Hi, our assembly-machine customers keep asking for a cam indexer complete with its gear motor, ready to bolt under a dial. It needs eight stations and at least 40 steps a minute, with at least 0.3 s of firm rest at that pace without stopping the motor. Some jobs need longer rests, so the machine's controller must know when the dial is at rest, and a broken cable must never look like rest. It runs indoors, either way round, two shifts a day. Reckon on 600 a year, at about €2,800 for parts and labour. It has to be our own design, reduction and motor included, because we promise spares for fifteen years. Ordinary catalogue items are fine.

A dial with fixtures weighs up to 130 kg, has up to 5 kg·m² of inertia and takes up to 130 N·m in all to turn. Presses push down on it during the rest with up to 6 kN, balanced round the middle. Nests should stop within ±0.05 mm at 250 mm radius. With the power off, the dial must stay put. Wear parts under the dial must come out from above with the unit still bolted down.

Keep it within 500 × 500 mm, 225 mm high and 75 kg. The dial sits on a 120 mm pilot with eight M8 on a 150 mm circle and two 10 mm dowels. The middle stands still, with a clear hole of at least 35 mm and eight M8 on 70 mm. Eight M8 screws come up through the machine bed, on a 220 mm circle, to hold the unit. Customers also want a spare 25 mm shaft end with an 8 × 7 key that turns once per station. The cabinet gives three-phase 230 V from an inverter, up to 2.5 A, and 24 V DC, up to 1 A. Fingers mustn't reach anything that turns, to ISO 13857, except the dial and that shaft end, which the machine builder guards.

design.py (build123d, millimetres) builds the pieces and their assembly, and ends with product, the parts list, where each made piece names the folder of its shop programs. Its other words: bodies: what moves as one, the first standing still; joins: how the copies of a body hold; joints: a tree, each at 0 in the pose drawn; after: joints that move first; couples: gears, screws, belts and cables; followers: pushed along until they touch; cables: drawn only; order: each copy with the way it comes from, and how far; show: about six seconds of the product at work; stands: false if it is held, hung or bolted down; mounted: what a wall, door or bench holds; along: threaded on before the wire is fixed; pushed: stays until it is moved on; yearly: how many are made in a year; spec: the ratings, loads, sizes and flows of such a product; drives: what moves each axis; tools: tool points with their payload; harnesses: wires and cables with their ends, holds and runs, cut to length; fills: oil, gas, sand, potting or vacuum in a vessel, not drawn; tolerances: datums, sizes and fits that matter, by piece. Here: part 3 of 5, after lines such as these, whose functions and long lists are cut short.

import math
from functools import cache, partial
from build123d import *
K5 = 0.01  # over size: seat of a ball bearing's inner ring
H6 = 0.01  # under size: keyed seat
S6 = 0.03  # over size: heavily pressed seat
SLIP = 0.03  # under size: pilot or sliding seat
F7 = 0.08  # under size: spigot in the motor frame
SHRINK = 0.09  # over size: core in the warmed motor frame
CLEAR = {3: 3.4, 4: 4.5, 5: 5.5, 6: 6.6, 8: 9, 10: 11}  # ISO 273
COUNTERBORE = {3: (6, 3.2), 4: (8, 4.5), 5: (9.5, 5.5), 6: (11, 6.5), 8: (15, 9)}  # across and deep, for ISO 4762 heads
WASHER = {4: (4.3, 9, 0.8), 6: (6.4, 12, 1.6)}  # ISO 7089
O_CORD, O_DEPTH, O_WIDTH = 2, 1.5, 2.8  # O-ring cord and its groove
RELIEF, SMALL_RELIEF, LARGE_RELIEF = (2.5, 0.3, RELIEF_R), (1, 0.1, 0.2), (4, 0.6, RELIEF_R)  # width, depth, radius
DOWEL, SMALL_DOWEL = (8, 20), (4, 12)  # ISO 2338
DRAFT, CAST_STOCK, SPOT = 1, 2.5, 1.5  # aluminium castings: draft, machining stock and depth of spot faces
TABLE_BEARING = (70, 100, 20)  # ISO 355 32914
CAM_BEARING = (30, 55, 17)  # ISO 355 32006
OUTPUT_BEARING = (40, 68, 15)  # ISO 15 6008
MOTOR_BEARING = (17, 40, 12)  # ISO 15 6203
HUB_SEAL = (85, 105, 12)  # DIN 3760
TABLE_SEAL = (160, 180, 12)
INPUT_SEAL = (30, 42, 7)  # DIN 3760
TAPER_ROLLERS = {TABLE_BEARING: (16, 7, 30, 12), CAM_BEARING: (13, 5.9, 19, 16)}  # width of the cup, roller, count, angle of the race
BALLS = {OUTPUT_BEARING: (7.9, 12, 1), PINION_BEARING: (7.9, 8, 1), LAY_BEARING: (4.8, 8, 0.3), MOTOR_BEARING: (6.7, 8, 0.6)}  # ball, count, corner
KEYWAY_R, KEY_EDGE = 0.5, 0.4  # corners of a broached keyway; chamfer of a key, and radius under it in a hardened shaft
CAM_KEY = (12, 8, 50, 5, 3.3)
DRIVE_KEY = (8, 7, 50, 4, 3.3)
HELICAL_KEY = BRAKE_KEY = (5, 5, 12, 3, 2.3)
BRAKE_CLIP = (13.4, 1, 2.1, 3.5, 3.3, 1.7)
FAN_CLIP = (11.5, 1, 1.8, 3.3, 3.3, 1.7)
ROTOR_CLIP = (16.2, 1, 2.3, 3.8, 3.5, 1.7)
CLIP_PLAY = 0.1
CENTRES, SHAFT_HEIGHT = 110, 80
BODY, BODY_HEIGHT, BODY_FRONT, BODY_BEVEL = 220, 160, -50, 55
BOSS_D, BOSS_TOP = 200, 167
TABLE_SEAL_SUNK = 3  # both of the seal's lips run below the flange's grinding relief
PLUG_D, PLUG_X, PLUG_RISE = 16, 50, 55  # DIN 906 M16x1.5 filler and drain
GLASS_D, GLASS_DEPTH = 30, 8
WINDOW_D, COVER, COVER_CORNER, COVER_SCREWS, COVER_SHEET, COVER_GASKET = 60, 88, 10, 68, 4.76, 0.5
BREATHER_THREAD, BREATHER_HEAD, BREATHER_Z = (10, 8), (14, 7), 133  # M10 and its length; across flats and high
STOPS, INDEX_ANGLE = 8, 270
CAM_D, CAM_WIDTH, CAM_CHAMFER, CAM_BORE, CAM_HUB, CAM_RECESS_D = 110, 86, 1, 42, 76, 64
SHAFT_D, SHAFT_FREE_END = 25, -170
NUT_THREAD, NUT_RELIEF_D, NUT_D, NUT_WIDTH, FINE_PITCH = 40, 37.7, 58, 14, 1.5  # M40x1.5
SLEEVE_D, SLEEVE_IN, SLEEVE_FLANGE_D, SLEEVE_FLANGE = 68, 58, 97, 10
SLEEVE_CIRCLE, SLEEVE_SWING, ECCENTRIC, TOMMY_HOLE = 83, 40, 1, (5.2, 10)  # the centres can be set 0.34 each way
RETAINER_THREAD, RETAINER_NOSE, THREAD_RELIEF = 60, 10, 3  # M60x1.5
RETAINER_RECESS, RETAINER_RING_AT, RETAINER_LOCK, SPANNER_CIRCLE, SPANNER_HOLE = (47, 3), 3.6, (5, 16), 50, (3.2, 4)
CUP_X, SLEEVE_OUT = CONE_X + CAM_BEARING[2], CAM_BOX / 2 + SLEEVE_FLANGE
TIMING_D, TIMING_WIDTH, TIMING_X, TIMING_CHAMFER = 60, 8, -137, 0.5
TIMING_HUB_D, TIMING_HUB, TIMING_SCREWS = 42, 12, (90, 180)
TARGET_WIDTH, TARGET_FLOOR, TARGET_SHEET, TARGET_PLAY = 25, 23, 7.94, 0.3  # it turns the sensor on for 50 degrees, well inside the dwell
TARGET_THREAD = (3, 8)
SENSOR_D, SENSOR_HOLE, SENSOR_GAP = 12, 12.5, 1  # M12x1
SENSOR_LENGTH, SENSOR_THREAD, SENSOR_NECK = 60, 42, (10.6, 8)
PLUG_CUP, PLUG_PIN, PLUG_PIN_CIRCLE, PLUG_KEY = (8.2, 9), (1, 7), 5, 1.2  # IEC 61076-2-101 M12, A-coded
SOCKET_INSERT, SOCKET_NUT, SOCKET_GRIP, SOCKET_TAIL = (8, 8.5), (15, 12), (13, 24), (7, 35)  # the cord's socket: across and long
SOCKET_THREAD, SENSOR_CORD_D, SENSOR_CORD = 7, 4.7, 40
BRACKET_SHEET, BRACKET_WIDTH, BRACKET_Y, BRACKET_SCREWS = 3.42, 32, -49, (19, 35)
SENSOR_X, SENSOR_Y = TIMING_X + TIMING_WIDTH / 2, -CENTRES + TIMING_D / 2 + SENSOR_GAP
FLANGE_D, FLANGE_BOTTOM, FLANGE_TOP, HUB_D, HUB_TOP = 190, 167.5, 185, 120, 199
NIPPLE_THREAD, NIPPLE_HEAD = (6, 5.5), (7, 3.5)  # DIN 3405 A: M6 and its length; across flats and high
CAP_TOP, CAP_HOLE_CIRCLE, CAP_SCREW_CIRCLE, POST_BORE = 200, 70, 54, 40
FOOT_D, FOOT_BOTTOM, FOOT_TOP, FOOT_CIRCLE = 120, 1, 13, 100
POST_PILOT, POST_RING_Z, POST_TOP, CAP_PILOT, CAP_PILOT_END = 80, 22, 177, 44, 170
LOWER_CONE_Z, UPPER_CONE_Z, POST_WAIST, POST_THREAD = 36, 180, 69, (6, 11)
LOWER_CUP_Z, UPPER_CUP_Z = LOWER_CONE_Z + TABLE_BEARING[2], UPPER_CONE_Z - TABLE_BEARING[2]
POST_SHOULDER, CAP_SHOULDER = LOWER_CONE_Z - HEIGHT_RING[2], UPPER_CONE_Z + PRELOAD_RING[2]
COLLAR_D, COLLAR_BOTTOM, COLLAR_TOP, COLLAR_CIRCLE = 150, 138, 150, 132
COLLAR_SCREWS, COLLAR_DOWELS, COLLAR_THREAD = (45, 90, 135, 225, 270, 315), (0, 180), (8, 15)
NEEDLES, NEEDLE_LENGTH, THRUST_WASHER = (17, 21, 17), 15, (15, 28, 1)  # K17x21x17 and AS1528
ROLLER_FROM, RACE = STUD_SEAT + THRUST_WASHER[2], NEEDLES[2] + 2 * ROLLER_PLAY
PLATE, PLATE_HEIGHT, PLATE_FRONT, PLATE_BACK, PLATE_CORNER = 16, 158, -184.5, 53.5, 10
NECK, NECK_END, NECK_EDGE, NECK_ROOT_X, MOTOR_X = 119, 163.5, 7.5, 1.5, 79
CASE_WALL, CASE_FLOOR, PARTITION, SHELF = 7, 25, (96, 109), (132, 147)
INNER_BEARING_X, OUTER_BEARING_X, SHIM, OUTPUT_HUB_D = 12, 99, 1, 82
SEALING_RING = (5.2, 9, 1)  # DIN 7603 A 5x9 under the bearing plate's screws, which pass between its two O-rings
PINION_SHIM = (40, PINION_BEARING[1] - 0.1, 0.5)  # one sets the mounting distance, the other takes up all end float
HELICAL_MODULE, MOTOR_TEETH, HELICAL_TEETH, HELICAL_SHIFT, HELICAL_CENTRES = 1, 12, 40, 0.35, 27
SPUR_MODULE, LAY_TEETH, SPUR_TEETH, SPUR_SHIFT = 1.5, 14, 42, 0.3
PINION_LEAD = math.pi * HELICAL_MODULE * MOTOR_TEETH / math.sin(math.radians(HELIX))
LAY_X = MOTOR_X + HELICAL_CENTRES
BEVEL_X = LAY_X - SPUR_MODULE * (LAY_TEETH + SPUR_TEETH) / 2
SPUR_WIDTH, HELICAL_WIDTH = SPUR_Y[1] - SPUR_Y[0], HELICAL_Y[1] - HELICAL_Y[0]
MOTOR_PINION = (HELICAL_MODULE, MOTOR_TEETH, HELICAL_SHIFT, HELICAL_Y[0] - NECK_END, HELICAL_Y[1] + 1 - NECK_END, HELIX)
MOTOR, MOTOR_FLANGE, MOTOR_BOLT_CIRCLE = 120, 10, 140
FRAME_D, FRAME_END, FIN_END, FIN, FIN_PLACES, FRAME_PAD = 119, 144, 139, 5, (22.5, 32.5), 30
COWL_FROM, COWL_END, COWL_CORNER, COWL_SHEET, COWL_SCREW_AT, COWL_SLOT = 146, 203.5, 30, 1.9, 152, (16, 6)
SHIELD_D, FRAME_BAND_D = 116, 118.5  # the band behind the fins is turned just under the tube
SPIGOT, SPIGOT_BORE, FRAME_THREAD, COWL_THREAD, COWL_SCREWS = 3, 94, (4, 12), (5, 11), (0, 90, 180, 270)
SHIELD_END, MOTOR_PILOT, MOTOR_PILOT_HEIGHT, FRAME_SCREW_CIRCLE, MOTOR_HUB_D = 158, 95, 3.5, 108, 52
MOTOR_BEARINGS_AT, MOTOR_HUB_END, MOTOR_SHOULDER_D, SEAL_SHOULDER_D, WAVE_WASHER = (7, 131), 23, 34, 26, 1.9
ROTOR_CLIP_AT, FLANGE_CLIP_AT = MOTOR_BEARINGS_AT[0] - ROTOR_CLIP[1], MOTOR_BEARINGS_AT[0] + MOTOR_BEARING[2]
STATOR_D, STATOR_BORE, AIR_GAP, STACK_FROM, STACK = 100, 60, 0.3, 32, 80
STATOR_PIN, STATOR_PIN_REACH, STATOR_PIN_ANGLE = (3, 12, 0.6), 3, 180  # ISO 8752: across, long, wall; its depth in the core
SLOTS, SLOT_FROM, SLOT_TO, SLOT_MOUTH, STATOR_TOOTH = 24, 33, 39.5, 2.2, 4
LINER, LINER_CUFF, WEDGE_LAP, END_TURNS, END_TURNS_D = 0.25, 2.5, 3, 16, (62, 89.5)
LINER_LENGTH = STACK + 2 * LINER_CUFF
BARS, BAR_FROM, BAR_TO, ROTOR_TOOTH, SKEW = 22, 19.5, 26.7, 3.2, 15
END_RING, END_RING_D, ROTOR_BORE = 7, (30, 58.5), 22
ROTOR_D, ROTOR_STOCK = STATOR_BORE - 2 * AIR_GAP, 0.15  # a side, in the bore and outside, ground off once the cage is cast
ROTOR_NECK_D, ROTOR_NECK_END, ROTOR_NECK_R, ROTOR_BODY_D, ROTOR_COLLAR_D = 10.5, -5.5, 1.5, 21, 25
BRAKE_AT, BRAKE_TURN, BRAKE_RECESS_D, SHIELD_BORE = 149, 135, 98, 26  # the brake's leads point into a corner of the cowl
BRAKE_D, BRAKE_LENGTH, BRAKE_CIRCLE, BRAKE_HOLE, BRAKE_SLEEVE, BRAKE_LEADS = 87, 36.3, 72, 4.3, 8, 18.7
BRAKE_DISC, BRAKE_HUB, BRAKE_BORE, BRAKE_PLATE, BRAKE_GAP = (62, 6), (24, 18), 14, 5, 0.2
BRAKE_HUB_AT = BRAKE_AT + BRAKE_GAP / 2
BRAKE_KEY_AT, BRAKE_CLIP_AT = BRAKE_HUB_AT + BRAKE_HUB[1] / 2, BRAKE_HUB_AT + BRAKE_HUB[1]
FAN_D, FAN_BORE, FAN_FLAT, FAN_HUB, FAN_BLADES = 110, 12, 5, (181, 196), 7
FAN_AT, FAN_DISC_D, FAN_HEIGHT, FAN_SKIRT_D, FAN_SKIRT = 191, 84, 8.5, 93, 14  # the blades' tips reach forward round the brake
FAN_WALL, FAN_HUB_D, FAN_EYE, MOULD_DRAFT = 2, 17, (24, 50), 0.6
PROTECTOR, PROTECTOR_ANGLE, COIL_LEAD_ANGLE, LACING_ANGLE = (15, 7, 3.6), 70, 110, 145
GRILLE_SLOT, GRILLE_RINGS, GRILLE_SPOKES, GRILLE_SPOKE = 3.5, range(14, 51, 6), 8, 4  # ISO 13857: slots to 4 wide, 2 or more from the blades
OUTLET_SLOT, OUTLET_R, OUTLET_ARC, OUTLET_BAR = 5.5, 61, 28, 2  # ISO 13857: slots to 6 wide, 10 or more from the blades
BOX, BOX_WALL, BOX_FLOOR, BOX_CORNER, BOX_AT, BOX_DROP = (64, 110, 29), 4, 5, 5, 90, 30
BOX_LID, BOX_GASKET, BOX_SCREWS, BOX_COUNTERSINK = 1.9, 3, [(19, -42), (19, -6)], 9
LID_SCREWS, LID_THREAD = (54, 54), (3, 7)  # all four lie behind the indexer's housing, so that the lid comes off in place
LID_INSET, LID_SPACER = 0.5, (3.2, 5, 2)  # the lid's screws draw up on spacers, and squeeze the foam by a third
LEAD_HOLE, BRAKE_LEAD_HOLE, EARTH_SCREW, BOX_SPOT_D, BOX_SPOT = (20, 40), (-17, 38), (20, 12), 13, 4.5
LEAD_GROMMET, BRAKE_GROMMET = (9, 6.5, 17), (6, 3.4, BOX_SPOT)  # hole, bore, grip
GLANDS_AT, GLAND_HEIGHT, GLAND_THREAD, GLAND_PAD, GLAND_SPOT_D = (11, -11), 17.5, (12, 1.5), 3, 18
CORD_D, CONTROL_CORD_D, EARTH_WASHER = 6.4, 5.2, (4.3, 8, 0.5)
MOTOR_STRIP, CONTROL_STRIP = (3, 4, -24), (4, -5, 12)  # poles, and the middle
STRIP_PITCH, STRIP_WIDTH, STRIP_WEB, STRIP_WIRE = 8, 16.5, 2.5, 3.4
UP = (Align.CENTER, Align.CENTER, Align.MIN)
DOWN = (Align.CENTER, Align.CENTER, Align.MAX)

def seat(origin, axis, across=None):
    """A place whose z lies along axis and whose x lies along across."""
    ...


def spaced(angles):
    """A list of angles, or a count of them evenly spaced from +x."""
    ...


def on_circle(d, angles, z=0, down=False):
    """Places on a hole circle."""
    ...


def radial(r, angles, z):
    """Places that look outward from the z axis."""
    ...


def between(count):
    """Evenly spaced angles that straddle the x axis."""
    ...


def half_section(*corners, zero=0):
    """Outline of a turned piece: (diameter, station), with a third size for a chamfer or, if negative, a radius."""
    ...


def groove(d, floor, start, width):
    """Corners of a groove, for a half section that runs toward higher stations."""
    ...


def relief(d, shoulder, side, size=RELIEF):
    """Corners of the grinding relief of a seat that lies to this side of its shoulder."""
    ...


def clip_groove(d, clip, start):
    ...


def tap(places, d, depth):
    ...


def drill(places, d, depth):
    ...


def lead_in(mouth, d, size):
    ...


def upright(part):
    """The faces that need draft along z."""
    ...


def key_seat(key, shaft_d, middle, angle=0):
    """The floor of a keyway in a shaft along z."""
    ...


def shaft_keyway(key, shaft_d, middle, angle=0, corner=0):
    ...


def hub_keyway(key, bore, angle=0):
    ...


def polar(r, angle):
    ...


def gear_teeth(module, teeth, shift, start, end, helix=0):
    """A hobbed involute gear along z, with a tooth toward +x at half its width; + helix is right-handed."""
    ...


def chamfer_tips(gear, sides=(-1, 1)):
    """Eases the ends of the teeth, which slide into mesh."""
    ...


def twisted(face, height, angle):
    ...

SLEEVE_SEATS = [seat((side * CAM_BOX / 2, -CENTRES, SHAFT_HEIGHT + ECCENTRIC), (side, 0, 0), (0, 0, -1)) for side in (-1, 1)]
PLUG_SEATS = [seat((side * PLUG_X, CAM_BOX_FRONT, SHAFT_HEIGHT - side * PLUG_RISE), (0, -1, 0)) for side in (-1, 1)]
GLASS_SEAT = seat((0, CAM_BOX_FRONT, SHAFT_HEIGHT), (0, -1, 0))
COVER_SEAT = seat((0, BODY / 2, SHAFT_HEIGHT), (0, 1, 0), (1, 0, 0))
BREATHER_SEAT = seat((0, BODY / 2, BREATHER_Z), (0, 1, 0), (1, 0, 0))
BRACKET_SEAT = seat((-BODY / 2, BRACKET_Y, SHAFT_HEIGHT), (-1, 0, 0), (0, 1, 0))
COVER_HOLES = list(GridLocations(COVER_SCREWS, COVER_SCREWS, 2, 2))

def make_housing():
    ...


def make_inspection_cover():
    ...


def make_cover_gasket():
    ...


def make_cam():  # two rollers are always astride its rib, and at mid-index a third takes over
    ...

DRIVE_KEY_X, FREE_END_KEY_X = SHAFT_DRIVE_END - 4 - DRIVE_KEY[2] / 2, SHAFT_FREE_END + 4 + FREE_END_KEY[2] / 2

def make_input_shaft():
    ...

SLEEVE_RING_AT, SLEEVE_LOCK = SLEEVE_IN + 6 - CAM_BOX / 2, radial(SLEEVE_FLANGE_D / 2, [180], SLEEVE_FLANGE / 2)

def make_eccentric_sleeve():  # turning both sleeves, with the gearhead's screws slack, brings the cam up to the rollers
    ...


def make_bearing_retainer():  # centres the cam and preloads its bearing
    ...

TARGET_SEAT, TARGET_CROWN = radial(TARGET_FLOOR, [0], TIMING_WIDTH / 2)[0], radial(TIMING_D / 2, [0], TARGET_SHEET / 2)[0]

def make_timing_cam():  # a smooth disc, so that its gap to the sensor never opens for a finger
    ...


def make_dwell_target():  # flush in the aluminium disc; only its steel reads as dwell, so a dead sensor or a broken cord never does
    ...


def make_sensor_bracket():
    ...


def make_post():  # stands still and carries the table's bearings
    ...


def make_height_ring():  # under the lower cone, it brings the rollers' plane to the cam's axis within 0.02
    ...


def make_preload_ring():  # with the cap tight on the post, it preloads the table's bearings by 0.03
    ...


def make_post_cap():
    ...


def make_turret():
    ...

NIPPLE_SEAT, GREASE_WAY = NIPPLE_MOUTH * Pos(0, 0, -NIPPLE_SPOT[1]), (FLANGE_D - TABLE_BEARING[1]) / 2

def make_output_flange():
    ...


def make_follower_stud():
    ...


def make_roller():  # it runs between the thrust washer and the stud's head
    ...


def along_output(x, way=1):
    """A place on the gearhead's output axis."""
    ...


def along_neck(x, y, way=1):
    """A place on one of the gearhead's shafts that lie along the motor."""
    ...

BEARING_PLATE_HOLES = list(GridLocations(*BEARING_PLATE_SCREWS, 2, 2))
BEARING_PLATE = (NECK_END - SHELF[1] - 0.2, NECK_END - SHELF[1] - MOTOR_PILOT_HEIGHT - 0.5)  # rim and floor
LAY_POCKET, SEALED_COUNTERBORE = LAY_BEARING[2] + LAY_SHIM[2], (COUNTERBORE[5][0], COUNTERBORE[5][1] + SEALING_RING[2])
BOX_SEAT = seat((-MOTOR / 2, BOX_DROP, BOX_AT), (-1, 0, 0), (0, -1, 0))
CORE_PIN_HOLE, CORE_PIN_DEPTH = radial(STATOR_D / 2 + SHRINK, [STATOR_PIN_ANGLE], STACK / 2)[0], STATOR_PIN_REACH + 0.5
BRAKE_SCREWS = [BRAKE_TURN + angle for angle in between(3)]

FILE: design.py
def make_end_shield():  # of iron, since the brake's disc rubs on its back
    spigot, hub = FRAME_END - SPIGOT, MOTOR_BEARINGS_AT[1] - 1
    floor = MOTOR_BEARINGS_AT[1] + MOTOR_BEARING[2] + WAVE_WASHER
    with BuildPart() as shield:
        revolve(half_section(  # all but the rim
            (MOTOR_BEARING[1], hub, 0.5), (MOTOR_HUB_D, hub, 1), (MOTOR_HUB_D, spigot, -1.5), (STATOR_D - F7, spigot, 0.5), (STATOR_D - F7, FRAME_END),
            (SHIELD_D, FRAME_END), (SHIELD_D, SHIELD_END, 0.3), (BRAKE_RECESS_D, SHIELD_END, 0.5), (BRAKE_RECESS_D, BRAKE_AT),
            (SHIELD_BORE, BRAKE_AT), (SHIELD_BORE, floor), (MOTOR_BEARING[1], floor), zero=FRAME_END), Axis.Z)
        drill(on_circle(FRAME_SCREW_CIRCLE, between(4), SHIELD_END - FRAME_END), CLEAR[4], SHIELD_END - FRAME_END)
        drill(on_circle(BRAKE_CIRCLE, BRAKE_SCREWS, BRAKE_AT - FRAME_END), 4, BRAKE_AT - spigot)  # M4
        tap(radial(SHIELD_D / 2, COWL_SCREWS, COWL_SCREW_AT - FRAME_END), *COWL_THREAD)
    return shield.part


def pear_slot(count, tooth, start, end):
    """One of so many slots between parallel teeth, along +x; start and end are the centres of its round ends."""
    half = math.pi / count
    ends = [(at, at * math.sin(half) - tooth / 2) for at in (start, end)]
    (a, b), (c, d) = [[(at - r * math.sin(half), side * r * math.cos(half)) for side in (1, -1)] for at, r in ends]
    with BuildSketch() as slot:
        with BuildLine():
            ThreePointArc(a, (start - ends[0][1], 0), b)
            Line(b, d)
            ThreePointArc(d, (end + ends[1][1], 0), c)
            Line(c, a)
        make_face()
    return slot.sketch


def stator_slot(inset=0):
    return pear_slot(SLOTS, STATOR_TOOTH + 2 * inset, SLOT_FROM, SLOT_TO)


def make_stator_stack():
    slot = stator_slot()
    with BuildPart() as core:
        with BuildSketch():
            Circle((STATOR_D + SHRINK) / 2)
            Circle(STATOR_BORE / 2, mode=Mode.SUBTRACT)
            with PolarLocations(0, SLOTS):
                add(slot, mode=Mode.SUBTRACT)
            with PolarLocations(STATOR_BORE / 2, SLOTS):
                Rectangle(4, SLOT_MOUTH, mode=Mode.SUBTRACT)
        extrude(amount=STACK)
    return core.part


def make_stator_core():  # a pin holds it when the hot frame loses its grip
    stack, d = make_stator_stack(), STATOR_PIN[0]
    with BuildPart() as core:
        add(stack)
        drill([CORE_PIN_HOLE], d, CORE_PIN_DEPTH)
        with Locations(CORE_PIN_HOLE * Pos(0, 0, -CORE_PIN_DEPTH)):
            Cone(0, d / 2, 0.3 * d, align=DOWN, mode=Mode.SUBTRACT)
    return core.part


def make_slot_liner():
    with BuildPart() as liner:
        with BuildSketch():
            add(stator_slot())
            add(stator_slot(LINER), mode=Mode.SUBTRACT)
            Rectangle(2 * SLOT_FROM, 20, mode=Mode.SUBTRACT)
        extrude(amount=LINER_LENGTH)
    return liner.part


def make_slot_wedge():  # a channel of film that shuts the slot; its legs lap inside the liner's
    with BuildPart() as wedge:
        with BuildSketch():
            add(stator_slot(LINER))
            add(stator_slot(2 * LINER), mode=Mode.SUBTRACT)
            Rectangle(2 * (SLOT_FROM + WEDGE_LAP), 20, mode=Mode.INTERSECT)
        extrude(amount=LINER_LENGTH)
    return wedge.part


def make_stator_winding():  # the wires of its three four-pole phases, in star, as one solid
    varnish, (inner, outer) = 0.02, END_TURNS_D
    with BuildSketch() as coil_side:
        add(stator_slot(LINER + varnish))
        Rectangle(2 * (SLOT_FROM + WEDGE_LAP + varnish), 20, mode=Mode.SUBTRACT)
        add(stator_slot(2 * LINER + varnish))
    with BuildPart() as winding:
        with BuildSketch(Plane.XY.offset(-END_TURNS / 2)):
            with PolarLocations(0, SLOTS):
                add(coil_side.sketch)
        extrude(amount=STACK + END_TURNS)
        for near, far in ((-LINER_CUFF - 1, -END_TURNS), (STACK + LINER_CUFF + 1, STACK + END_TURNS)):
            revolve(half_section((inner, near), (outer, near), (outer, far, -3), (inner, far, -3)), Axis.Z)
    return winding.part


@cache
def rotor_bar():
    return twisted(pear_slot(BARS, ROTOR_TOOTH, BAR_FROM, BAR_TO).face(), STACK, SKEW)


def make_rotor_core(stock=0):
    bar = rotor_bar()
    with BuildPart() as core:
        Cylinder(ROTOR_D / 2 + stock, STACK, align=UP)
        Hole(ROTOR_BORE / 2 - stock)
        with PolarLocations(0, BARS):
            add(bar, mode=Mode.SUBTRACT)
    return core.part


def make_end_rings():
    inner, outer = END_RING_D
    with BuildPart() as rings:
        for near, far in ((0, -END_RING), (STACK, STACK + END_RING)):
            revolve(half_section((inner, near), (outer, near), (outer - 1, far, -1), (inner + 1, far, -1)), Axis.Z)
    return rings.part


def make_rotor_cage():  # cast into the core's skewed slots
    bar, end_rings = rotor_bar(), make_end_rings()
    with BuildPart() as cage:
        add(end_rings)
        with PolarLocations(0, BARS):
            add(bar)
    return cage.part


def make_rotor_shaft(rim=gear_teeth):  # the first pinion is cut on its nose
    journal, core_seat, brake_seat, fan_seat = MOTOR_BEARING[0] + K5, ROTOR_BORE + S6, BRAKE_BORE - H6, FAN_BORE - SLIP
    front, back, end = FLANGE_CLIP_AT, MOTOR_BEARINGS_AT[1], FAN_HUB[1] + 3
    with BuildPart() as shaft:
        revolve(half_section(
            (0, MOTOR_PINION[4]), (ROTOR_NECK_D, MOTOR_PINION[4]), (ROTOR_NECK_D, ROTOR_NECK_END, -ROTOR_NECK_R), (journal - 0.8, ROTOR_NECK_END),
            (journal, ROTOR_NECK_END + 1.5), *clip_groove(journal, ROTOR_CLIP, ROTOR_CLIP_AT - CLIP_PLAY), *relief(journal, front, -1),
            (ROTOR_BODY_D, front), (ROTOR_BODY_D, front + 3, -1), (ROTOR_COLLAR_D, front + 3, 0.5), (ROTOR_COLLAR_D, STACK_FROM),
            *relief(core_seat, STACK_FROM, 1, LARGE_RELIEF), (core_seat, STACK_FROM + STACK), (ROTOR_BODY_D, STACK_FROM + STACK + 2),
            (ROTOR_BODY_D, back), *relief(journal, back, 1), (journal, BRAKE_HUB_AT, 0.5), (brake_seat, BRAKE_HUB_AT, -0.5),
            *clip_groove(brake_seat, BRAKE_CLIP, BRAKE_CLIP_AT), (brake_seat, FAN_HUB[0], 0.3), (fan_seat, FAN_HUB[0]),
            *clip_groove(fan_seat, FAN_CLIP, FAN_HUB[1]), (fan_seat, end, 0.5), (0, end)), Axis.Z)
        shaft_keyway(BRAKE_KEY, BRAKE_BORE, BRAKE_KEY_AT)
        add(rim(*MOTOR_PINION))
        chamfer_tips(MOTOR_PINION, [-1])
        with Locations((FAN_FLAT - SLIP, 0, FAN_HUB[0])):
            Box(3, FAN_BORE, end - FAN_HUB[0], align=(Align.MIN, Align.CENTER, Align.MIN), mode=Mode.SUBTRACT)  # drives the fan
    return shaft.part


def fan_bore(stock=0):
    with BuildSketch() as bore:
        Circle(FAN_BORE / 2 - stock)
        split(bisect_by=Plane.YZ.offset(FAN_FLAT - stock), keep=Keep.BOTTOM)
    return bore.sketch


def make_fan(stock=0):  # radial blades blow either way round; its origin is the back of its disc
    start, end = (at - FAN_AT for at in FAN_HUB)
    lean = FAN_SKIRT * math.tan(math.radians(MOULD_DRAFT))
    with BuildPart() as fan:
        with BuildSketch(*radial(FAN_BORE / 2 + 1, FAN_BLADES, 0)):
            side = [(FAN_SKIRT, FAN_WALL / 2 - lean), (0, FAN_WALL / 2), (-FAN_SKIRT, FAN_WALL / 2 - lean)]
            Polygon(*side, *[(z, -y) for z, y in side[::-1]], align=None)
        extrude(amount=FAN_D / 2)
        revolve(half_section(
            (0, 0), (FAN_SKIRT_D, 0), (FAN_SKIRT_D + 3 * lean, -FAN_SKIRT - 1), (FAN_D - 3 * lean, -FAN_SKIRT - 1),
            (FAN_D, 0), (FAN_D - 2 * lean, FAN_HEIGHT), (FAN_EYE[1], FAN_HEIGHT), (FAN_EYE[0], end - 2), (0, end - 2)), Axis.Z, mode=Mode.INTERSECT)
        revolve(half_section(
            (0, start), (FAN_HUB_D - 0.3, start), (FAN_HUB_D, 0, 0.8), (FAN_DISC_D, 0), (FAN_DISC_D, FAN_WALL), (FAN_HUB_D, FAN_WALL, -0.8),
            (FAN_HUB_D - 0.1, end), (0, end)), Axis.Z)
        for reach in (start - 1, end + 1):
            extrude(fan_bore(stock), reach, taper=-MOULD_DRAFT if stock else 0, mode=Mode.SUBTRACT)
    return fan.part


def make_fan_cowl():
    with BuildPart() as cowl:
        with BuildSketch():
            RectangleRounded(MOTOR, MOTOR, COWL_CORNER)
            offset(amount=-COWL_SHEET, mode=Mode.SUBTRACT)
        extrude(amount=COWL_END - COWL_FROM)
        with BuildSketch(*radial(MOTOR / 2, COWL_SCREWS, COWL_SCREW_AT - COWL_FROM)):
            SlotOverall(*COWL_SLOT, rotation=90)
        extrude(amount=-COWL_SHEET, mode=Mode.SUBTRACT)
    return cowl.part


def make_cowl_grille():  # welded into the cowl's end
    side, sector = MOTOR - 2 * COWL_SHEET - 0.1, 360 / GRILLE_SPOKES
    with BuildPart() as grille:
        with BuildSketch():
            RectangleRounded(side, side, COWL_CORNER - COWL_SHEET)
            for r in GRILLE_RINGS:
                spoke = math.degrees((GRILLE_SLOT + GRILLE_SPOKE) / 2 / r)
                for start in spaced(GRILLE_SPOKES):
                    SlotArc(Edge.make_circle(r, start_angle=start + spoke, end_angle=start + sector - spoke), GRILLE_SLOT, mode=Mode.SUBTRACT)
        extrude(amount=COWL_SHEET)
    return grille.part


def make_outlet_guard():  # under the end shield's screws; a hoop parts the air's way out in each corner of the cowl
    hoops = [Edge.make_circle(OUTLET_R, start_angle=angle - OUTLET_ARC / 2, end_angle=angle + OUTLET_ARC / 2) for angle in between(4)]
    with BuildPart() as guard:
        with BuildSketch():
            Circle(SHIELD_D / 2)
            Circle(BRAKE_RECESS_D / 2, mode=Mode.SUBTRACT)
            for hoop in hoops:
                SlotArc(hoop, OUTLET_SLOT + 2 * OUTLET_BAR)
                SlotArc(hoop, OUTLET_SLOT, mode=Mode.SUBTRACT)
            with Locations(*on_circle(FRAME_SCREW_CIRCLE, between(4))):
                Circle(CLEAR[4] / 2, mode=Mode.SUBTRACT)
        extrude(amount=COWL_SHEET)
    return guard.part


LID_HOLES = list(GridLocations(*LID_SCREWS, 2, 2))

STRIP_HOLES = [Pos(x + side * (count - 2) * STRIP_PITCH / 2, y, BOX_FLOOR) for count, x, y in (MOTOR_STRIP, CONTROL_STRIP) for side in (-1, 1)]
GLAND_SEATS = [seat((x, BOX[1] / 2 + GLAND_PAD - SPOT, GLAND_HEIGHT), (0, 1, 0), (0, 0, 1)) for x in GLANDS_AT]
SPOTTED_HOLES = {EARTH_SCREW: CLEAR[4], LEAD_HOLE: LEAD_GROMMET[0], BRAKE_LEAD_HOLE: BRAKE_GROMMET[0]}


def box_opening():
    with BuildSketch() as opening:
        Rectangle(BOX[0] - 2 * BOX_WALL, BOX[1] - 2 * BOX_WALL)
        with Locations(*LID_HOLES):
            Circle(BOX_CORNER - 0.5, mode=Mode.SUBTRACT)
        fillet([v for v in opening.vertices() if max(abs(v.X) - BOX[0] / 2, abs(v.Y) - BOX[1] / 2) > -BOX_WALL - 0.01], 4.5)
    return opening.sketch


def make_box_casting(stock=0):  # the mould parts at its base
    rim, opening = Plane.XY.offset(BOX[2] + stock), box_opening()
    with BuildPart() as room:
        extrude(rim * opening, BOX_FLOOR - BOX[2] - stock)
        draft(upright(room), Plane.XY.offset(BOX[2]), -2 * DRAFT)
        fillet(room.edges().group_by(Axis.Z)[0], 3)
    with BuildPart() as casting:
        with BuildSketch(rim) as plan:
            RectangleRounded(*BOX[:2], BOX_CORNER)
            with Locations((0, BOX[1] / 2)):
                Trapezoid(2 * GLANDS_AT[0] + GLAND_SPOT_D + 4 + 2 * GLAND_PAD, GLAND_PAD, 45, align=(Align.CENTER, Align.MIN))
            fillet(plan.vertices().sort_by_distance((0, BOX[1] / 2))[:4], 3)
        extrude(amount=-BOX[2] - 2 * stock)
        draft(upright(casting), Plane.XY.offset(BOX[2]), DRAFT)
        add(room.part, mode=Mode.SUBTRACT)
    return casting.part


def make_terminal_box():
    casting = make_box_casting()
    with BuildPart() as box:
        add(casting)
        with Locations(*[(*hole, BOX_FLOOR) for hole in BOX_SCREWS]):
            CounterSinkHole(CLEAR[4] / 2, BOX_COUNTERSINK / 2, BOX_FLOOR, 90)
        for hole, d in SPOTTED_HOLES.items():
            drill([Pos(*hole, BOX[2])], d, BOX[2])
            drill([Pos(*hole, BOX[2])], BOX_SPOT_D, BOX[2] - BOX_SPOT)
        drill(STRIP_HOLES, 2.5, BOX_FLOOR)  # M2.5
        drill([place * Pos(0, 0, GLAND_PAD) for place in GLAND_SEATS], GLAND_SPOT_D, GLAND_PAD)
        drill(GLAND_SEATS, GLAND_THREAD[0], BOX_WALL + GLAND_PAD)  # EN 60423 M12x1.5
        tap([Pos(0, 0, BOX[2]) * hole for hole in LID_HOLES], *LID_THREAD)
    return box.part


def make_box_gasket():  # at its free thickness
    opening = box_opening()
    with BuildPart() as gasket:
        with BuildSketch():
            RectangleRounded(*BOX[:2], BOX_CORNER)
            add(opening, mode=Mode.SUBTRACT)
            with Locations(*LID_HOLES):
                Circle(LID_SPACER[1] / 2, mode=Mode.SUBTRACT)
        extrude(amount=BOX_GASKET)
    return gasket.part


def make_box_lid():
    with BuildPart() as lid:
        with BuildSketch():
            RectangleRounded(*BOX[:2], BOX_CORNER)
            offset(amount=-LID_INSET)
            with Locations(*LID_HOLES):
                Circle(CLEAR[3] / 2, mode=Mode.SUBTRACT)
        extrude(amount=BOX_LID)
    return lid.part


# ================================================================ standard parts
HEX_KEY = {2.5: 2, 3: 2.5, 4: 3, 5: 4, 6: 5, 8: 6, 10: 8}
LOW_HEAD_KEY = {3: 2, 4: 2.5, 5: 3}
CAP_HEAD = {2.5: 4.5, 3: 5.5, 4: 7, 5: 8.5, 6: 10, 8: 13, 10: 16}


def make_ring(bore, outside, width):
    with BuildPart() as ring:
        Cylinder(outside / 2, width, align=UP)
        Hole(bore / 2)
    return ring.part


def hexagon(across_flats, z):
    with BuildSketch(Plane.XY.offset(z)) as outline:
        RegularPolygon(across_flats / 2, 6, major_radius=False)
    return outline.sketch


@cache
def make_cap_screw(d, length):  # ISO 4762
    with BuildPart() as screw:
        revolve(half_section((0, -length), (d, -length, 0.1 * d), (d, 0), (CAP_HEAD[d], 0), (CAP_HEAD[d], d, 0.1 * d), (0, d)), Axis.Z)
        extrude(hexagon(HEX_KEY[d], d), -0.55 * d, mode=Mode.SUBTRACT)
    return screw.part


@cache
def make_hex_bolt(d, length, across_flats, height):  # ISO 4017
    with BuildPart() as bolt:
        revolve(half_section((0, -length), (d, -length, 0.1 * d), (d, 0), (0, 0)), Axis.Z)
        extrude(hexagon(across_flats, 0), height)
    return bolt.part


@cache
def make_button_screw(d, length):  # ISO 7380
    with BuildPart() as screw:
        revolve(half_section((0, -length), (d, -length, 0.1 * d), (d, 0), (1.9 * d, 0), (1.9 * d, 0.55 * d, -0.47 * d), (0, 0.55 * d)), Axis.Z)
        extrude(hexagon(LOW_HEAD_KEY[d], 0.55 * d), -0.33 * d, mode=Mode.SUBTRACT)
    return screw.part


@cache
def make_countersunk_screw(d, length):  # ISO 10642
    with BuildPart() as screw:
        revolve(half_section((0, -length), (d, -length, 0.1 * d), (d, -0.62 * d), (2.24 * d, 0), (0, 0)), Axis.Z)
        extrude(hexagon(LOW_HEAD_KEY[d], 0), -0.44 * d, mode=Mode.SUBTRACT)
    return screw.part


@cache
def make_set_screw(d, length):  # ISO 4026, and the DIN 906 plug without its taper
    with BuildPart() as screw:
        revolve(half_section((0, -length), (d, -length, 0.6), (d, 0), (0, 0)), Axis.Z)
        extrude(hexagon(d / 2, 0), -0.4 * length, mode=Mode.SUBTRACT)
    return screw.part


@cache
def make_dowel(d, length):  # ISO 2338
    with BuildPart() as dowel:
        Cylinder(d / 2, length, align=UP)
        chamfer(dowel.edges().filter_by(GeomType.CIRCLE), 0.1 * d)
    return dowel.part


def make_spring_pin(d, length, wall):  # ISO 8752, as it sits in its hole
    with BuildPart() as pin:
        revolve(half_section((d - 2 * wall, 0), (d, 0, wall / 2), (d, length, wall / 2), (d - 2 * wall, length)), Axis.Z)
        Box(0.12 * d, d, length, align=(Align.CENTER, Align.MAX, Align.MIN), mode=Mode.SUBTRACT)
    return pin.part


def make_key(key):  # DIN 6885 A
    with BuildPart() as part:
        with BuildSketch():
            SlotOverall(key[2], key[0])
        extrude(amount=key[1])
        chamfer(part.edges().filter_by(Plane.XY), KEY_EDGE)
    return part.part


@cache
def make_inner_ring(bore, outside, width):
    """Of a deep groove ball bearing, with its balls and cage."""
    ball, count, corner = BALLS[bore, outside, width]
    pitch = (bore + outside) / 2
    land = pitch - 0.6 * ball
    with BuildPart() as ring:
        revolve(half_section((bore, 0, corner), (land, 0), (land, width), (bore, width, corner)), Axis.Z)
        with Locations((0, 0, width / 2)):
            Torus(pitch / 2, 0.48 * ball, mode=Mode.SUBTRACT)
        with Locations(*on_circle(pitch, between(count), width / 2)):
            Sphere(ball / 2)
        with Locations((0, 0, width / 2 - 0.1 * ball)):
            add(make_ring(pitch - 0.35 * ball, pitch + 0.35 * ball, 0.2 * ball))
    return ring.part


@cache
def make_outer_ring(bore, outside, width):
    """Of a deep groove ball bearing, with its two seals."""
    ball, _, corner = BALLS[bore, outside, width]
    pitch = (bore + outside) / 2
    land, lip = pitch + 0.6 * ball, pitch - 0.6 * ball + 0.2
    side = [(land, 0.11 * width), (lip, 0.11 * width), (lip, 0.04 * width), (land, 0.04 * width), (land, 0), (outside, 0, corner)]
    with BuildPart() as ring:
        revolve(half_section(*side, *[(d, width - z, *edge) for d, z, *edge in side[::-1]]), Axis.Z)
        with Locations((0, 0, width / 2)):
            Torus(pitch / 2, ball / 2 + 0.03, mode=Mode.SUBTRACT)
    return ring.part


@cache
def make_taper_bearing(bore, outside, width):
    """Cup, and cone with its rollers and cage; the cup's back lies on z = 0."""
    cup_width, roller, count, angle = TAPER_ROLLERS[bore, outside, width]
    pitch, middle, long = (bore + outside) / 4, 0.47 * width, 0.68 * width
    race = math.radians(angle)
    taper = race * roller / (2 * pitch + roller)
    lean = race - taper
    apex = middle - pitch / math.tan(lean)

    def across(z, cone):
        return 2 * (z - apex) * math.tan(cone)

    with BuildPart() as cup:
        revolve(half_section((across(0, race) + 0.1, 0), (outside, 0, -1), (outside, cup_width), (across(cup_width, race) + 0.1, cup_width)), Axis.Z)
    low, high = middle - long / 2, middle + long / 2
    small, large = across(low, lean - taper) + 0.1, across(high, lean - taper) + 0.1
    with BuildPart() as cone:
        revolve(half_section(
            (bore, 0), (small + 0.25 * roller, 0), (small + 0.25 * roller, low), (small, low), (large, high), (large + 0.7 * roller, high),
            (large + 0.7 * roller, width), (bore, width, -1)), Axis.Z)
        with PolarLocations(pitch, count):
            with Locations(Pos(0, 0, middle) * Rot(0, math.degrees(lean), 0)):
                Cone(roller / 2 - taper * long / 2, roller / 2 + taper * long / 2, long)
        cage = [(across(z, lean) + out * roller, z) for z, out in ((low - 1.4, 0.15), (low - 1.4, 0.4), (high + 1, 0.4), (high + 1, 0.15))]
        revolve(half_section(*cage), Axis.Z)
    return cup.part, cone.part


def make_needle_cage():
    bore, outside, width = NEEDLES
    middle, needle = (bore + outside) / 4, (outside - bore) / 2
    with BuildPart() as cage:
        Cylinder(middle + 0.25 * needle, width)
        Hole(middle - 0.2 * needle)
        with PolarLocations(middle, 20):
            Cylinder(needle / 2 - 0.01, NEEDLE_LENGTH)
    return cage.part


@cache
def make_shaft_seal(shaft, outside, width):
    """DIN 3760; the air side lies on z = 0 and the sprung lip faces +z."""
    room = (outside - shaft) / 2
    lip = min(width, 1.1 * room)
    case = [(0.97, 0), (1, 0.04), (1, 0.9), (0.93, 1), (0.76, 1), (0.72, 0.95), (0.72, 0.28)]
    lips = [(0.3, 0.28), (0.25, 0.42), (0.3, 0.56), (0.41, 0.62), (0.41, 0.72), (0.3, 0.78), (0.3, 0.95), (0.23, 0.95), (0, 0.72), (0.2, 0.28), (0, 0.08), (0, 0)]
    with BuildPart() as seal:
        revolve(half_section(*[(shaft + 2 * a * room, b * width) for a, b in case], *[(shaft + 2 * a * lip, b * width) for a, b in lips]), Axis.Z)
    return seal.part


@cache
def make_o_ring(bore):
    """The ring that seals a pilot in this bore."""
    with BuildPart() as ring:
        Torus(bore / 2 - O_DEPTH + O_CORD / 2, O_CORD / 2)
    return ring.part


def make_shaft_circlip(groove_d, thickness, width, lug, gap, hole):  # DIN 471
    inner, across = groove_d / 2, gap / 2 + hole
    down = math.sqrt((inner + lug - hole) ** 2 - across**2)
    with BuildPart() as clip:
        with BuildSketch() as flat:
            with Locations((0, 0.2 * width)):
                Circle(inner + 0.8 * width)
            with Locations((-across, -0.6 * inner), (across, -0.6 * inner)):
                Rectangle(2 * hole, inner + lug, align=(Align.CENTER, Align.MAX))
            Circle(inner + lug, mode=Mode.INTERSECT)
            Circle(inner, mode=Mode.SUBTRACT)
            Rectangle(gap, inner + 2 * lug, align=(Align.CENTER, Align.MAX), mode=Mode.SUBTRACT)
            fillet(flat.vertices(), 0.15 * width)
            with Locations((-across, -down), (across, -down)):
                Circle(hole / 2, mode=Mode.SUBTRACT)
        extrude(amount=thickness)
    return clip.part


def make_bore_circlip(groove_d, thickness, width, lug, gap, hole):  # DIN 472
    outer = groove_d / 2
    reach, across = outer - lug + hole, gap / 2 + hole
    turn = math.asin(across / reach)
    with BuildPart() as clip:
        with BuildSketch() as flat:
            Circle(outer + width)
            with Locations((0, -0.2 * width)):
                Circle(outer - 0.8 * width, mode=Mode.SUBTRACT)
            with Locations(Rot(0, 0, math.degrees(turn)) * Pos(-gap / 4, -outer)):
                Rectangle(2 * hole + gap / 2, 2 * lug)
            mirror(about=Plane.YZ)
            Circle(outer, mode=Mode.INTERSECT)
            Rectangle(gap, 2 * outer, align=(Align.CENTER, Align.MAX), mode=Mode.SUBTRACT)
            fillet(flat.vertices(), 0.2 * width)
            with Locations(*[(side * across, -reach * math.cos(turn)) for side in (-1, 1)]):
                Circle(hole / 2, mode=Mode.SUBTRACT)
        extrude(amount=thickness)
    return clip.part


def make_wave_washer():
    sheet, turns = 0.5, [math.radians(10 * k) for k in range(36)]
    wave = (WAVE_WASHER - sheet) / 2
    rims = [Edge.make_spline([(*polar(d / 2, a), wave + wave * math.cos(3 * a)) for a in turns], periodic=True) for d in (33.2, 39.6)]
    with BuildPart() as washer:
        extrude(Face.make_surface_from_curves(*rims), amount=sheet, dir=(0, 0, 1))
    return washer.part


def make_toothed_washer():  # DIN 6797 A
    bore, outside, thickness = EARTH_WASHER
    with BuildPart() as washer:
        Cylinder(outside / 2, thickness, align=UP)
        Hole(bore / 2)
        with PolarLocations(outside / 2, 8):
            Box(1.8, 1.2, 3 * thickness, mode=Mode.SUBTRACT)
    return washer.part


def make_lock_nut():
    with BuildPart() as nut:
        revolve(half_section((NUT_THREAD, 0), (NUT_D, 0, 3), (NUT_D, NUT_WIDTH), (NUT_THREAD, NUT_WIDTH)), Axis.Z)
        with PolarLocations(NUT_D / 2, 3, 60):
            Box(5, 6, 3 * NUT_WIDTH, mode=Mode.SUBTRACT)
        drill(radial(NUT_D / 2, (0, 120, 240), 8), 6, 1)  # locking screws
        drill(radial(NUT_D / 2, (0, 120, 240), 8), 3, 2)
    return nut.part


def make_sight_glass():
    with BuildPart() as glass:
        Cylinder(GLASS_D / 2 + 0.1, GLASS_DEPTH, align=DOWN)
        drill([Pos(0, 0, -2.5)], GLASS_D - 7, GLASS_DEPTH)
    return glass.part


def make_breather():
    (d, length), (across_flats, height) = BREATHER_THREAD, BREATHER_HEAD
    with BuildPart() as plug:
        revolve(half_section((0, -length), (d, -length, 0.8), (d, 0), (0, 0)), Axis.Z)
        extrude(hexagon(across_flats, 0), height)
        drill([Pos(0, 0, height - 1.5)], d / 2, length + height)
        drill(radial(across_flats / 2, (30, 150), height / 2), 2, across_flats / 2)
    return plug.part


def make_grease_nipple():  # DIN 3405 A
    (d, length), (across_flats, height) = NIPPLE_THREAD, NIPPLE_HEAD
    with BuildPart() as nipple:
        revolve(half_section((d / 2, -length), (d, -length, 0.6), (d, 0), (d / 2, 0)), Axis.Z)
        extrude(hexagon(across_flats, 0), height)
        lead_in(Pos(0, 0, height), 2, 1.8)  # funnel for the gun's nozzle
    return nipple.part


def make_sensor_socket():  # IEC 61076-2-101 M12, female; zero on the rim of the sensor's plug
    (insert, reach), (nut, nut_length), (grip, grip_end), (tail, end) = SOCKET_INSERT, SOCKET_NUT, SOCKET_GRIP, SOCKET_TAIL
    nut_back = SOCKET_THREAD - nut_length
    with BuildPart() as socket:
        revolve(half_section(
            (0, -end), (tail, -end, 0.5), (tail + 2, -grip_end), (grip, -grip_end, 1), (grip, nut_back), (nut, nut_back, 0.5), (nut, SOCKET_THREAD, 0.5),
            (SENSOR_D, SOCKET_THREAD), (SENSOR_D, 0), (insert, 0), (insert, reach, 0.3), (0, reach)), Axis.Z)
        drill(on_circle(PLUG_PIN_CIRCLE, between(4), reach), *PLUG_PIN)
        with Locations((insert / 2, 0, 0)):
            Box(PLUG_KEY + 0.2, PLUG_KEY + 0.2, reach, align=UP, mode=Mode.SUBTRACT)
    return socket.part


def make_sensor():
    (cup, depth), (neck, neck_length), back = PLUG_CUP, SENSOR_NECK, -SENSOR_LENGTH
    with BuildPart() as barrel:
        revolve(half_section(
            (0, back + depth), (cup, back + depth), (cup, back), (SENSOR_D, back, 0.6),
            *groove(SENSOR_D, neck, -SENSOR_THREAD - neck_length, neck_length), (SENSOR_D, 0), (0, 0)), Axis.Z)
        with Locations(*on_circle(PLUG_PIN_CIRCLE, between(4), back + depth)):
            Cylinder(PLUG_PIN[0] / 2, PLUG_PIN[1], align=DOWN)
        with Locations((cup / 2, 0, back + depth)):
            Box(PLUG_KEY, PLUG_KEY, depth - 1, align=DOWN)
    return barrel.part


@cache
def make_thin_nut(d, across_flats, height):
    with BuildPart() as nut:
        extrude(hexagon(across_flats, 0), height)
        Hole(d / 2)
    return nut.part


def make_brake_body():  # coil, springs and armature plate, released; z = 0 is the face that it is bolted to, and its leads leave along +x
    plate, bore = BRAKE_DISC[1] + BRAKE_GAP, BRAKE_HUB[0] + 1
    with BuildPart() as body:
        revolve(half_section(
            (bore, plate), (BRAKE_D - 1, plate), (BRAKE_D - 1, plate + BRAKE_PLATE), (BRAKE_D, plate + BRAKE_PLATE),
            (BRAKE_D, BRAKE_LENGTH, 0.9), (bore, BRAKE_LENGTH)), Axis.Z)
        with Locations(*on_circle(BRAKE_CIRCLE, between(3))):
            Cylinder(BRAKE_SLEEVE / 2, plate, align=UP)
        drill(on_circle(BRAKE_CIRCLE, between(3), BRAKE_LENGTH), BRAKE_HOLE, BRAKE_LENGTH)
    return body.part


def make_brake_disc():
    (disc, lining), (hub, length) = BRAKE_DISC, BRAKE_HUB
    with BuildPart() as rotor:
        revolve(half_section((BRAKE_BORE, 0, 0.5), (disc, 0), (disc, lining), (hub, lining), (hub, length), (BRAKE_BORE, length)), Axis.Z)
        hub_keyway(BRAKE_KEY, BRAKE_BORE)
    return rotor.part


def make_protector():
    with BuildPart() as protector:
        Box(*PROTECTOR, align=UP)
        fillet(protector.edges().filter_by(Axis.X), 1)
    return protector.part


def make_terminal_strip(count):
    with BuildPart() as strip:
        Box(count * STRIP_PITCH - 3, 5, STRIP_WEB, align=UP)
        with GridLocations(STRIP_PITCH, 1, count, 1):
            Box(STRIP_PITCH - 1, STRIP_WIDTH, STRIP_WIRE + 3, align=UP)
            with Locations(Pos(0, 0, STRIP_WIRE) * Rot(90, 0, 0)):
                Cylinder(1.7, STRIP_WIDTH, mode=Mode.SUBTRACT)
        with GridLocations(STRIP_PITCH, 8.4, count, 2):  # towers with the clamp screws
            with Locations((0, 0, STRIP_WIRE + 3)):
                Cylinder(3, 6.6, align=UP)
            drill([Pos(0, 0, 13)], 4.5, 1.5)
            with Locations((0, 0, 11.5)):
                Box(4, 0.8, 1.8, mode=Mode.SUBTRACT)
        with GridLocations(STRIP_PITCH, 1, count - 1, 1):
            Hole(1.35)
    return strip.part


def make_grommet(hole, bore, grip):  # its barb springs out behind the wall
    sleeve = hole + 0.4
    with BuildPart() as grommet:
        revolve(half_section(
            (bore, -grip - 1), (hole - 0.5, -grip - 1), (hole + 1, -grip), (sleeve, -grip), (sleeve, 0), (hole + 3, 0), (hole + 3, 1.5, -0.7), (bore, 1.5, -0.7)), Axis.Z)
    return grommet.part


def make_cable_gland(cord):
    with BuildPart() as gland:
        revolve(half_section((0, -8), (12, -8, 0.7), (12, 6), (14.4, 6), (14.4, 21, -3.5), (0, 21)), Axis.Z)
        extrude(hexagon(15, 0), 5)
        extrude(hexagon(15, 6), 7.5)
        Hole(cord / 2)
        drill([Pos(0, 0, 5)], 7.8, 13)
    return gland.part


# ================================================================ places
GEARHEAD = Pos(BODY / 2 + PLATE, -CENTRES, SHAFT_HEIGHT)
LAY_TURN = 180 / LAY_TEETH  # a gap of each pinion faces a tooth of its wheel
ROTOR_TURN = 180 / MOTOR_TEETH - LAY_TURN * HELICAL_TEETH / MOTOR_TEETH + 180 * (MOTOR_PINION[4] - MOTOR_PINION[3] - HELICAL_WIDTH) / PINION_LEAD


def on_camshaft(x, way=1):
    return seat((x, -CENTRES, SHAFT_HEIGHT), (way, 0, 0), (0, 1, 0))


def on_output(x, way=1):
    return GEARHEAD * along_output(x, way)


def on_pinion(y):
    return GEARHEAD * along_neck(BEVEL_X, y)


def on_lay(y):
    return GEARHEAD * along_neck(LAY_X, y) * Rot(0, 0, LAY_TURN)


def on_motor(along, way=1):
    return GEARHEAD * along_neck(MOTOR_X, NECK_END + along, way)


def on_rotor(along):
    return on_motor(along) * Rot(0, 0, ROTOR_TURN)


def on_end_turns(angle, along=0, out=0, lift=0):
    """A place on the winding's rear end turns, with x along them toward the lead hole."""
    return on_motor(STACK_FROM + STACK + END_TURNS + lift) * Rot(0, 0, angle + 90) * Pos(along, -sum(END_TURNS_D) / 4 - out)


def on_brake(along=0):
    return on_motor(BRAKE_AT + along) * Rot(0, 0, BRAKE_TURN)


def in_box(x=0, y=0, z=0):
    return on_motor(0) * BOX_SEAT * Pos(x, y, z)


def followers(r):
    return radial(r, between(STOPS), SHAFT_HEIGHT)


if __name__ == "__main__":
    cam_cup, cam_cone = make_taper_bearing(*CAM_BEARING)
    table_cup, table_cone = make_taper_bearing(*TABLE_BEARING)
    sleeve, retainer, stud, roller = make_eccentric_sleeve(), make_bearing_retainer(), make_follower_stud(), make_roller()
    needles, liner, wedge = make_needle_cage(), make_slot_liner(), make_slot_wedge()
    thrust_washer, washer, shim = make_ring(*THRUST_WASHER), make_ring(*WASHER[6]), make_ring(55, OUTPUT_BEARING[1] - 0.1, SHIM)
    sealing_ring, lid_spacer, pinion_shim = make_ring(*SEALING_RING), make_ring(*LID_SPACER), make_ring(*PINION_SHIM)
    sleeve_screw = make_hex_bolt(6, 20, 10, 4)  # a spanner reaches it between the cam box and the adapter plate
    ring_seats = [on_motor(SHELF[1] - NECK_END + BEARING_PLATE[1] - SEALED_COUNTERBORE[1]) * hole for hole in BEARING_PLATE_HOLES]
    lid_at, lock_at = BOX[2] + LID_SPACER[2], SHAFT_HEIGHT + RETAINER_THREAD / 2 + RETAINER_LOCK[1]
    timing_screws = radial(SHAFT_D / 2 + 8, TIMING_SCREWS, TIMING_WIDTH + TIMING_HUB / 2)
    sensor_seat, target_seat = seat((SENSOR_X, SENSOR_Y, SHAFT_HEIGHT), (0, -1, 0)), on_camshaft(SENSOR_X - TARGET_SHEET / 2)
    sensor_nuts = [seat((SENSOR_X, y, SHAFT_HEIGHT), (0, side, 0), (0, 0, 1)) for y, side in ((BRACKET_Y, -1), (BRACKET_Y + BRACKET_SHEET, 1))]
    assembly = Compound(children=[
        Location() * make_housing(),  # Housing-1
        COVER_SEAT * make_cover_gasket(),  # Cover gasket-1
        COVER_SEAT * Pos(0, 0, COVER_GASKET) * make_inspection_cover(),  # Inspection cover-1
        *[COVER_SEAT * Pos(0, 0, COVER_GASKET + COVER_SHEET) * hole * make_cap_screw(6, 16) for hole in COVER_HOLES],  # Cover screw
        *[place * make_set_screw(PLUG_D, 10) for place in PLUG_SEATS],  # Oil plug
        GLASS_SEAT * make_sight_glass(),  # Sight glass-1
        BREATHER_SEAT * make_breather(),  # Breather-1

        on_camshaft(0) * make_cam(),  # Cam-1
        on_camshaft(0) * make_input_shaft(),  # Input shaft-1
        on_camshaft(0) * key_seat(CAM_KEY, CAM_BORE, 0) * make_key(CAM_KEY),  # Cam key-1
        on_camshaft(0) * key_seat(DRIVE_KEY, SHAFT_D, DRIVE_KEY_X) * make_key(DRIVE_KEY),  # Drive key-1
        on_camshaft(-CAM_HUB / 2, -1) * make_lock_nut(),  # Cam lock nut-1
        *[on_camshaft(side * CUP_X, -side) * cam_cone for side in (-1, 1)],  # Cam bearing cone
        *[on_camshaft(side * CUP_X, -side) * cam_cup for side in (-1, 1)],  # Cam bearing cup
        *[place * sleeve for place in SLEEVE_SEATS],  # Eccentric sleeve
        *[place * Pos(0, 0, SLEEVE_RING_AT) * make_o_ring(SLEEVE_D) for place in SLEEVE_SEATS],  # Sleeve O-ring
        *[place * hole * washer for place in SLEEVE_SEATS for hole in on_circle(SLEEVE_CIRCLE, between(4), SLEEVE_FLANGE)],  # Sleeve washer
        *[place * hole * sleeve_screw for place in SLEEVE_SEATS for hole in on_circle(SLEEVE_CIRCLE, between(4), SLEEVE_FLANGE + WASHER[6][2])],  # Sleeve screw
        *[on_camshaft(side * CUP_X, side) * retainer for side in (-1, 1)],  # Bearing retainer
        *[on_camshaft(side * (CUP_X + RETAINER_RING_AT), side) * make_o_ring(CAM_BEARING[1]) for side in (-1, 1)],  # Retainer O-ring
        *[Pos(side * (SLEEVE_OUT - SLEEVE_FLANGE / 2), -CENTRES, lock_at) * make_set_screw(*RETAINER_LOCK) for side in (-1, 1)],  # Retainer set screw
        *[on_camshaft(side * (SLEEVE_OUT - 0.5), -side) * make_shaft_seal(*INPUT_SEAL) for side in (-1, 1)],  # Input seal
        on_camshaft(TIMING_X) * make_timing_cam(),  # Timing cam-1
        target_seat * make_dwell_target(),  # Dwell target-1
        target_seat * TARGET_CROWN * Pos(0, 0, -COUNTERBORE[3][1]) * make_cap_screw(TARGET_THREAD[0], 10),  # Target screw-1
        *[on_camshaft(TIMING_X) * place * make_set_screw(6, 8) for place in timing_screws],  # Timing set screw
        BRACKET_SEAT * make_sensor_bracket(),  # Sensor bracket-1
        *[BRACKET_SEAT * Pos(along, 0, BRACKET_SHEET) * make_cap_screw(5, 12) for along in BRACKET_SCREWS],  # Bracket screw
        sensor_seat * make_sensor(),  # Dwell sensor-1
        sensor_seat * Pos(0, 0, -SENSOR_LENGTH) * make_sensor_socket(),  # Sensor socket-1
        *[place * make_thin_nut(SENSOR_D, 17, 4) for place in sensor_nuts],  # Sensor nut

        Pos(0, 0, FOOT_TOP) * make_post(),  # Post-1
        Pos(0, 0, POST_RING_Z) * make_o_ring(POST_PILOT),  # Post O-ring-1
        *[place * make_cap_screw(6, 16) for place in on_circle(FOOT_CIRCLE, between(8), FOOT_BOTTOM + COUNTERBORE[6][1], down=True)],  # Post screw
        Pos(0, 0, POST_SHOULDER) * make_height_ring(),  # Height ring-1
        Pos(0, 0, UPPER_CONE_Z) * make_preload_ring(),  # Preload ring-1
        Pos(0, 0, POST_TOP) * make_post_cap(),  # Post cap-1
        *[place * make_cap_screw(6, 25) for place in on_circle(CAP_SCREW_CIRCLE, between(8), CAP_TOP - COUNTERBORE[6][1])],  # Cap screw
        *[seat((0, 0, z), (0, 0, way)) * table_cone for z, way in ((LOWER_CUP_Z, -1), (UPPER_CUP_Z, 1))],  # Table bearing cone
        *[seat((0, 0, z), (0, 0, way)) * table_cup for z, way in ((LOWER_CUP_Z, -1), (UPPER_CUP_Z, 1))],  # Table bearing cup
        seat((0, 0, BOSS_TOP - TABLE_SEAL_SUNK), (0, 0, -1)) * make_shaft_seal(*TABLE_SEAL),  # Table seal-1
        seat((0, 0, HUB_TOP), (0, 0, -1)) * make_shaft_seal(*HUB_SEAL),  # Hub seal-1
        Pos(0, 0, SHAFT_HEIGHT) * make_turret(),  # Turret-1
        Pos(0, 0, COLLAR_TOP) * make_output_flange(),  # Output flange-1
        Pos(0, 0, COLLAR_TOP) * NIPPLE_SEAT * make_grease_nipple(),  # Grease nipple-1
        *[place * make_cap_screw(8, 25) for place in on_circle(COLLAR_CIRCLE, COLLAR_SCREWS, COLLAR_BOTTOM, down=True)],  # Turret screw
        *[place * make_dowel(*DOWEL) for place in on_circle(COLLAR_CIRCLE, COLLAR_DOWELS, COLLAR_TOP - DOWEL[1] / 2)],  # Turret dowel
        *[place * stud for place in followers(ROLLER_FROM)],  # Follower stud
        *[place * roller for place in followers(ROLLER_FROM)],  # Roller
        *[place * needles for place in followers(ROLLER_FROM + RACE / 2)],  # Needle cage
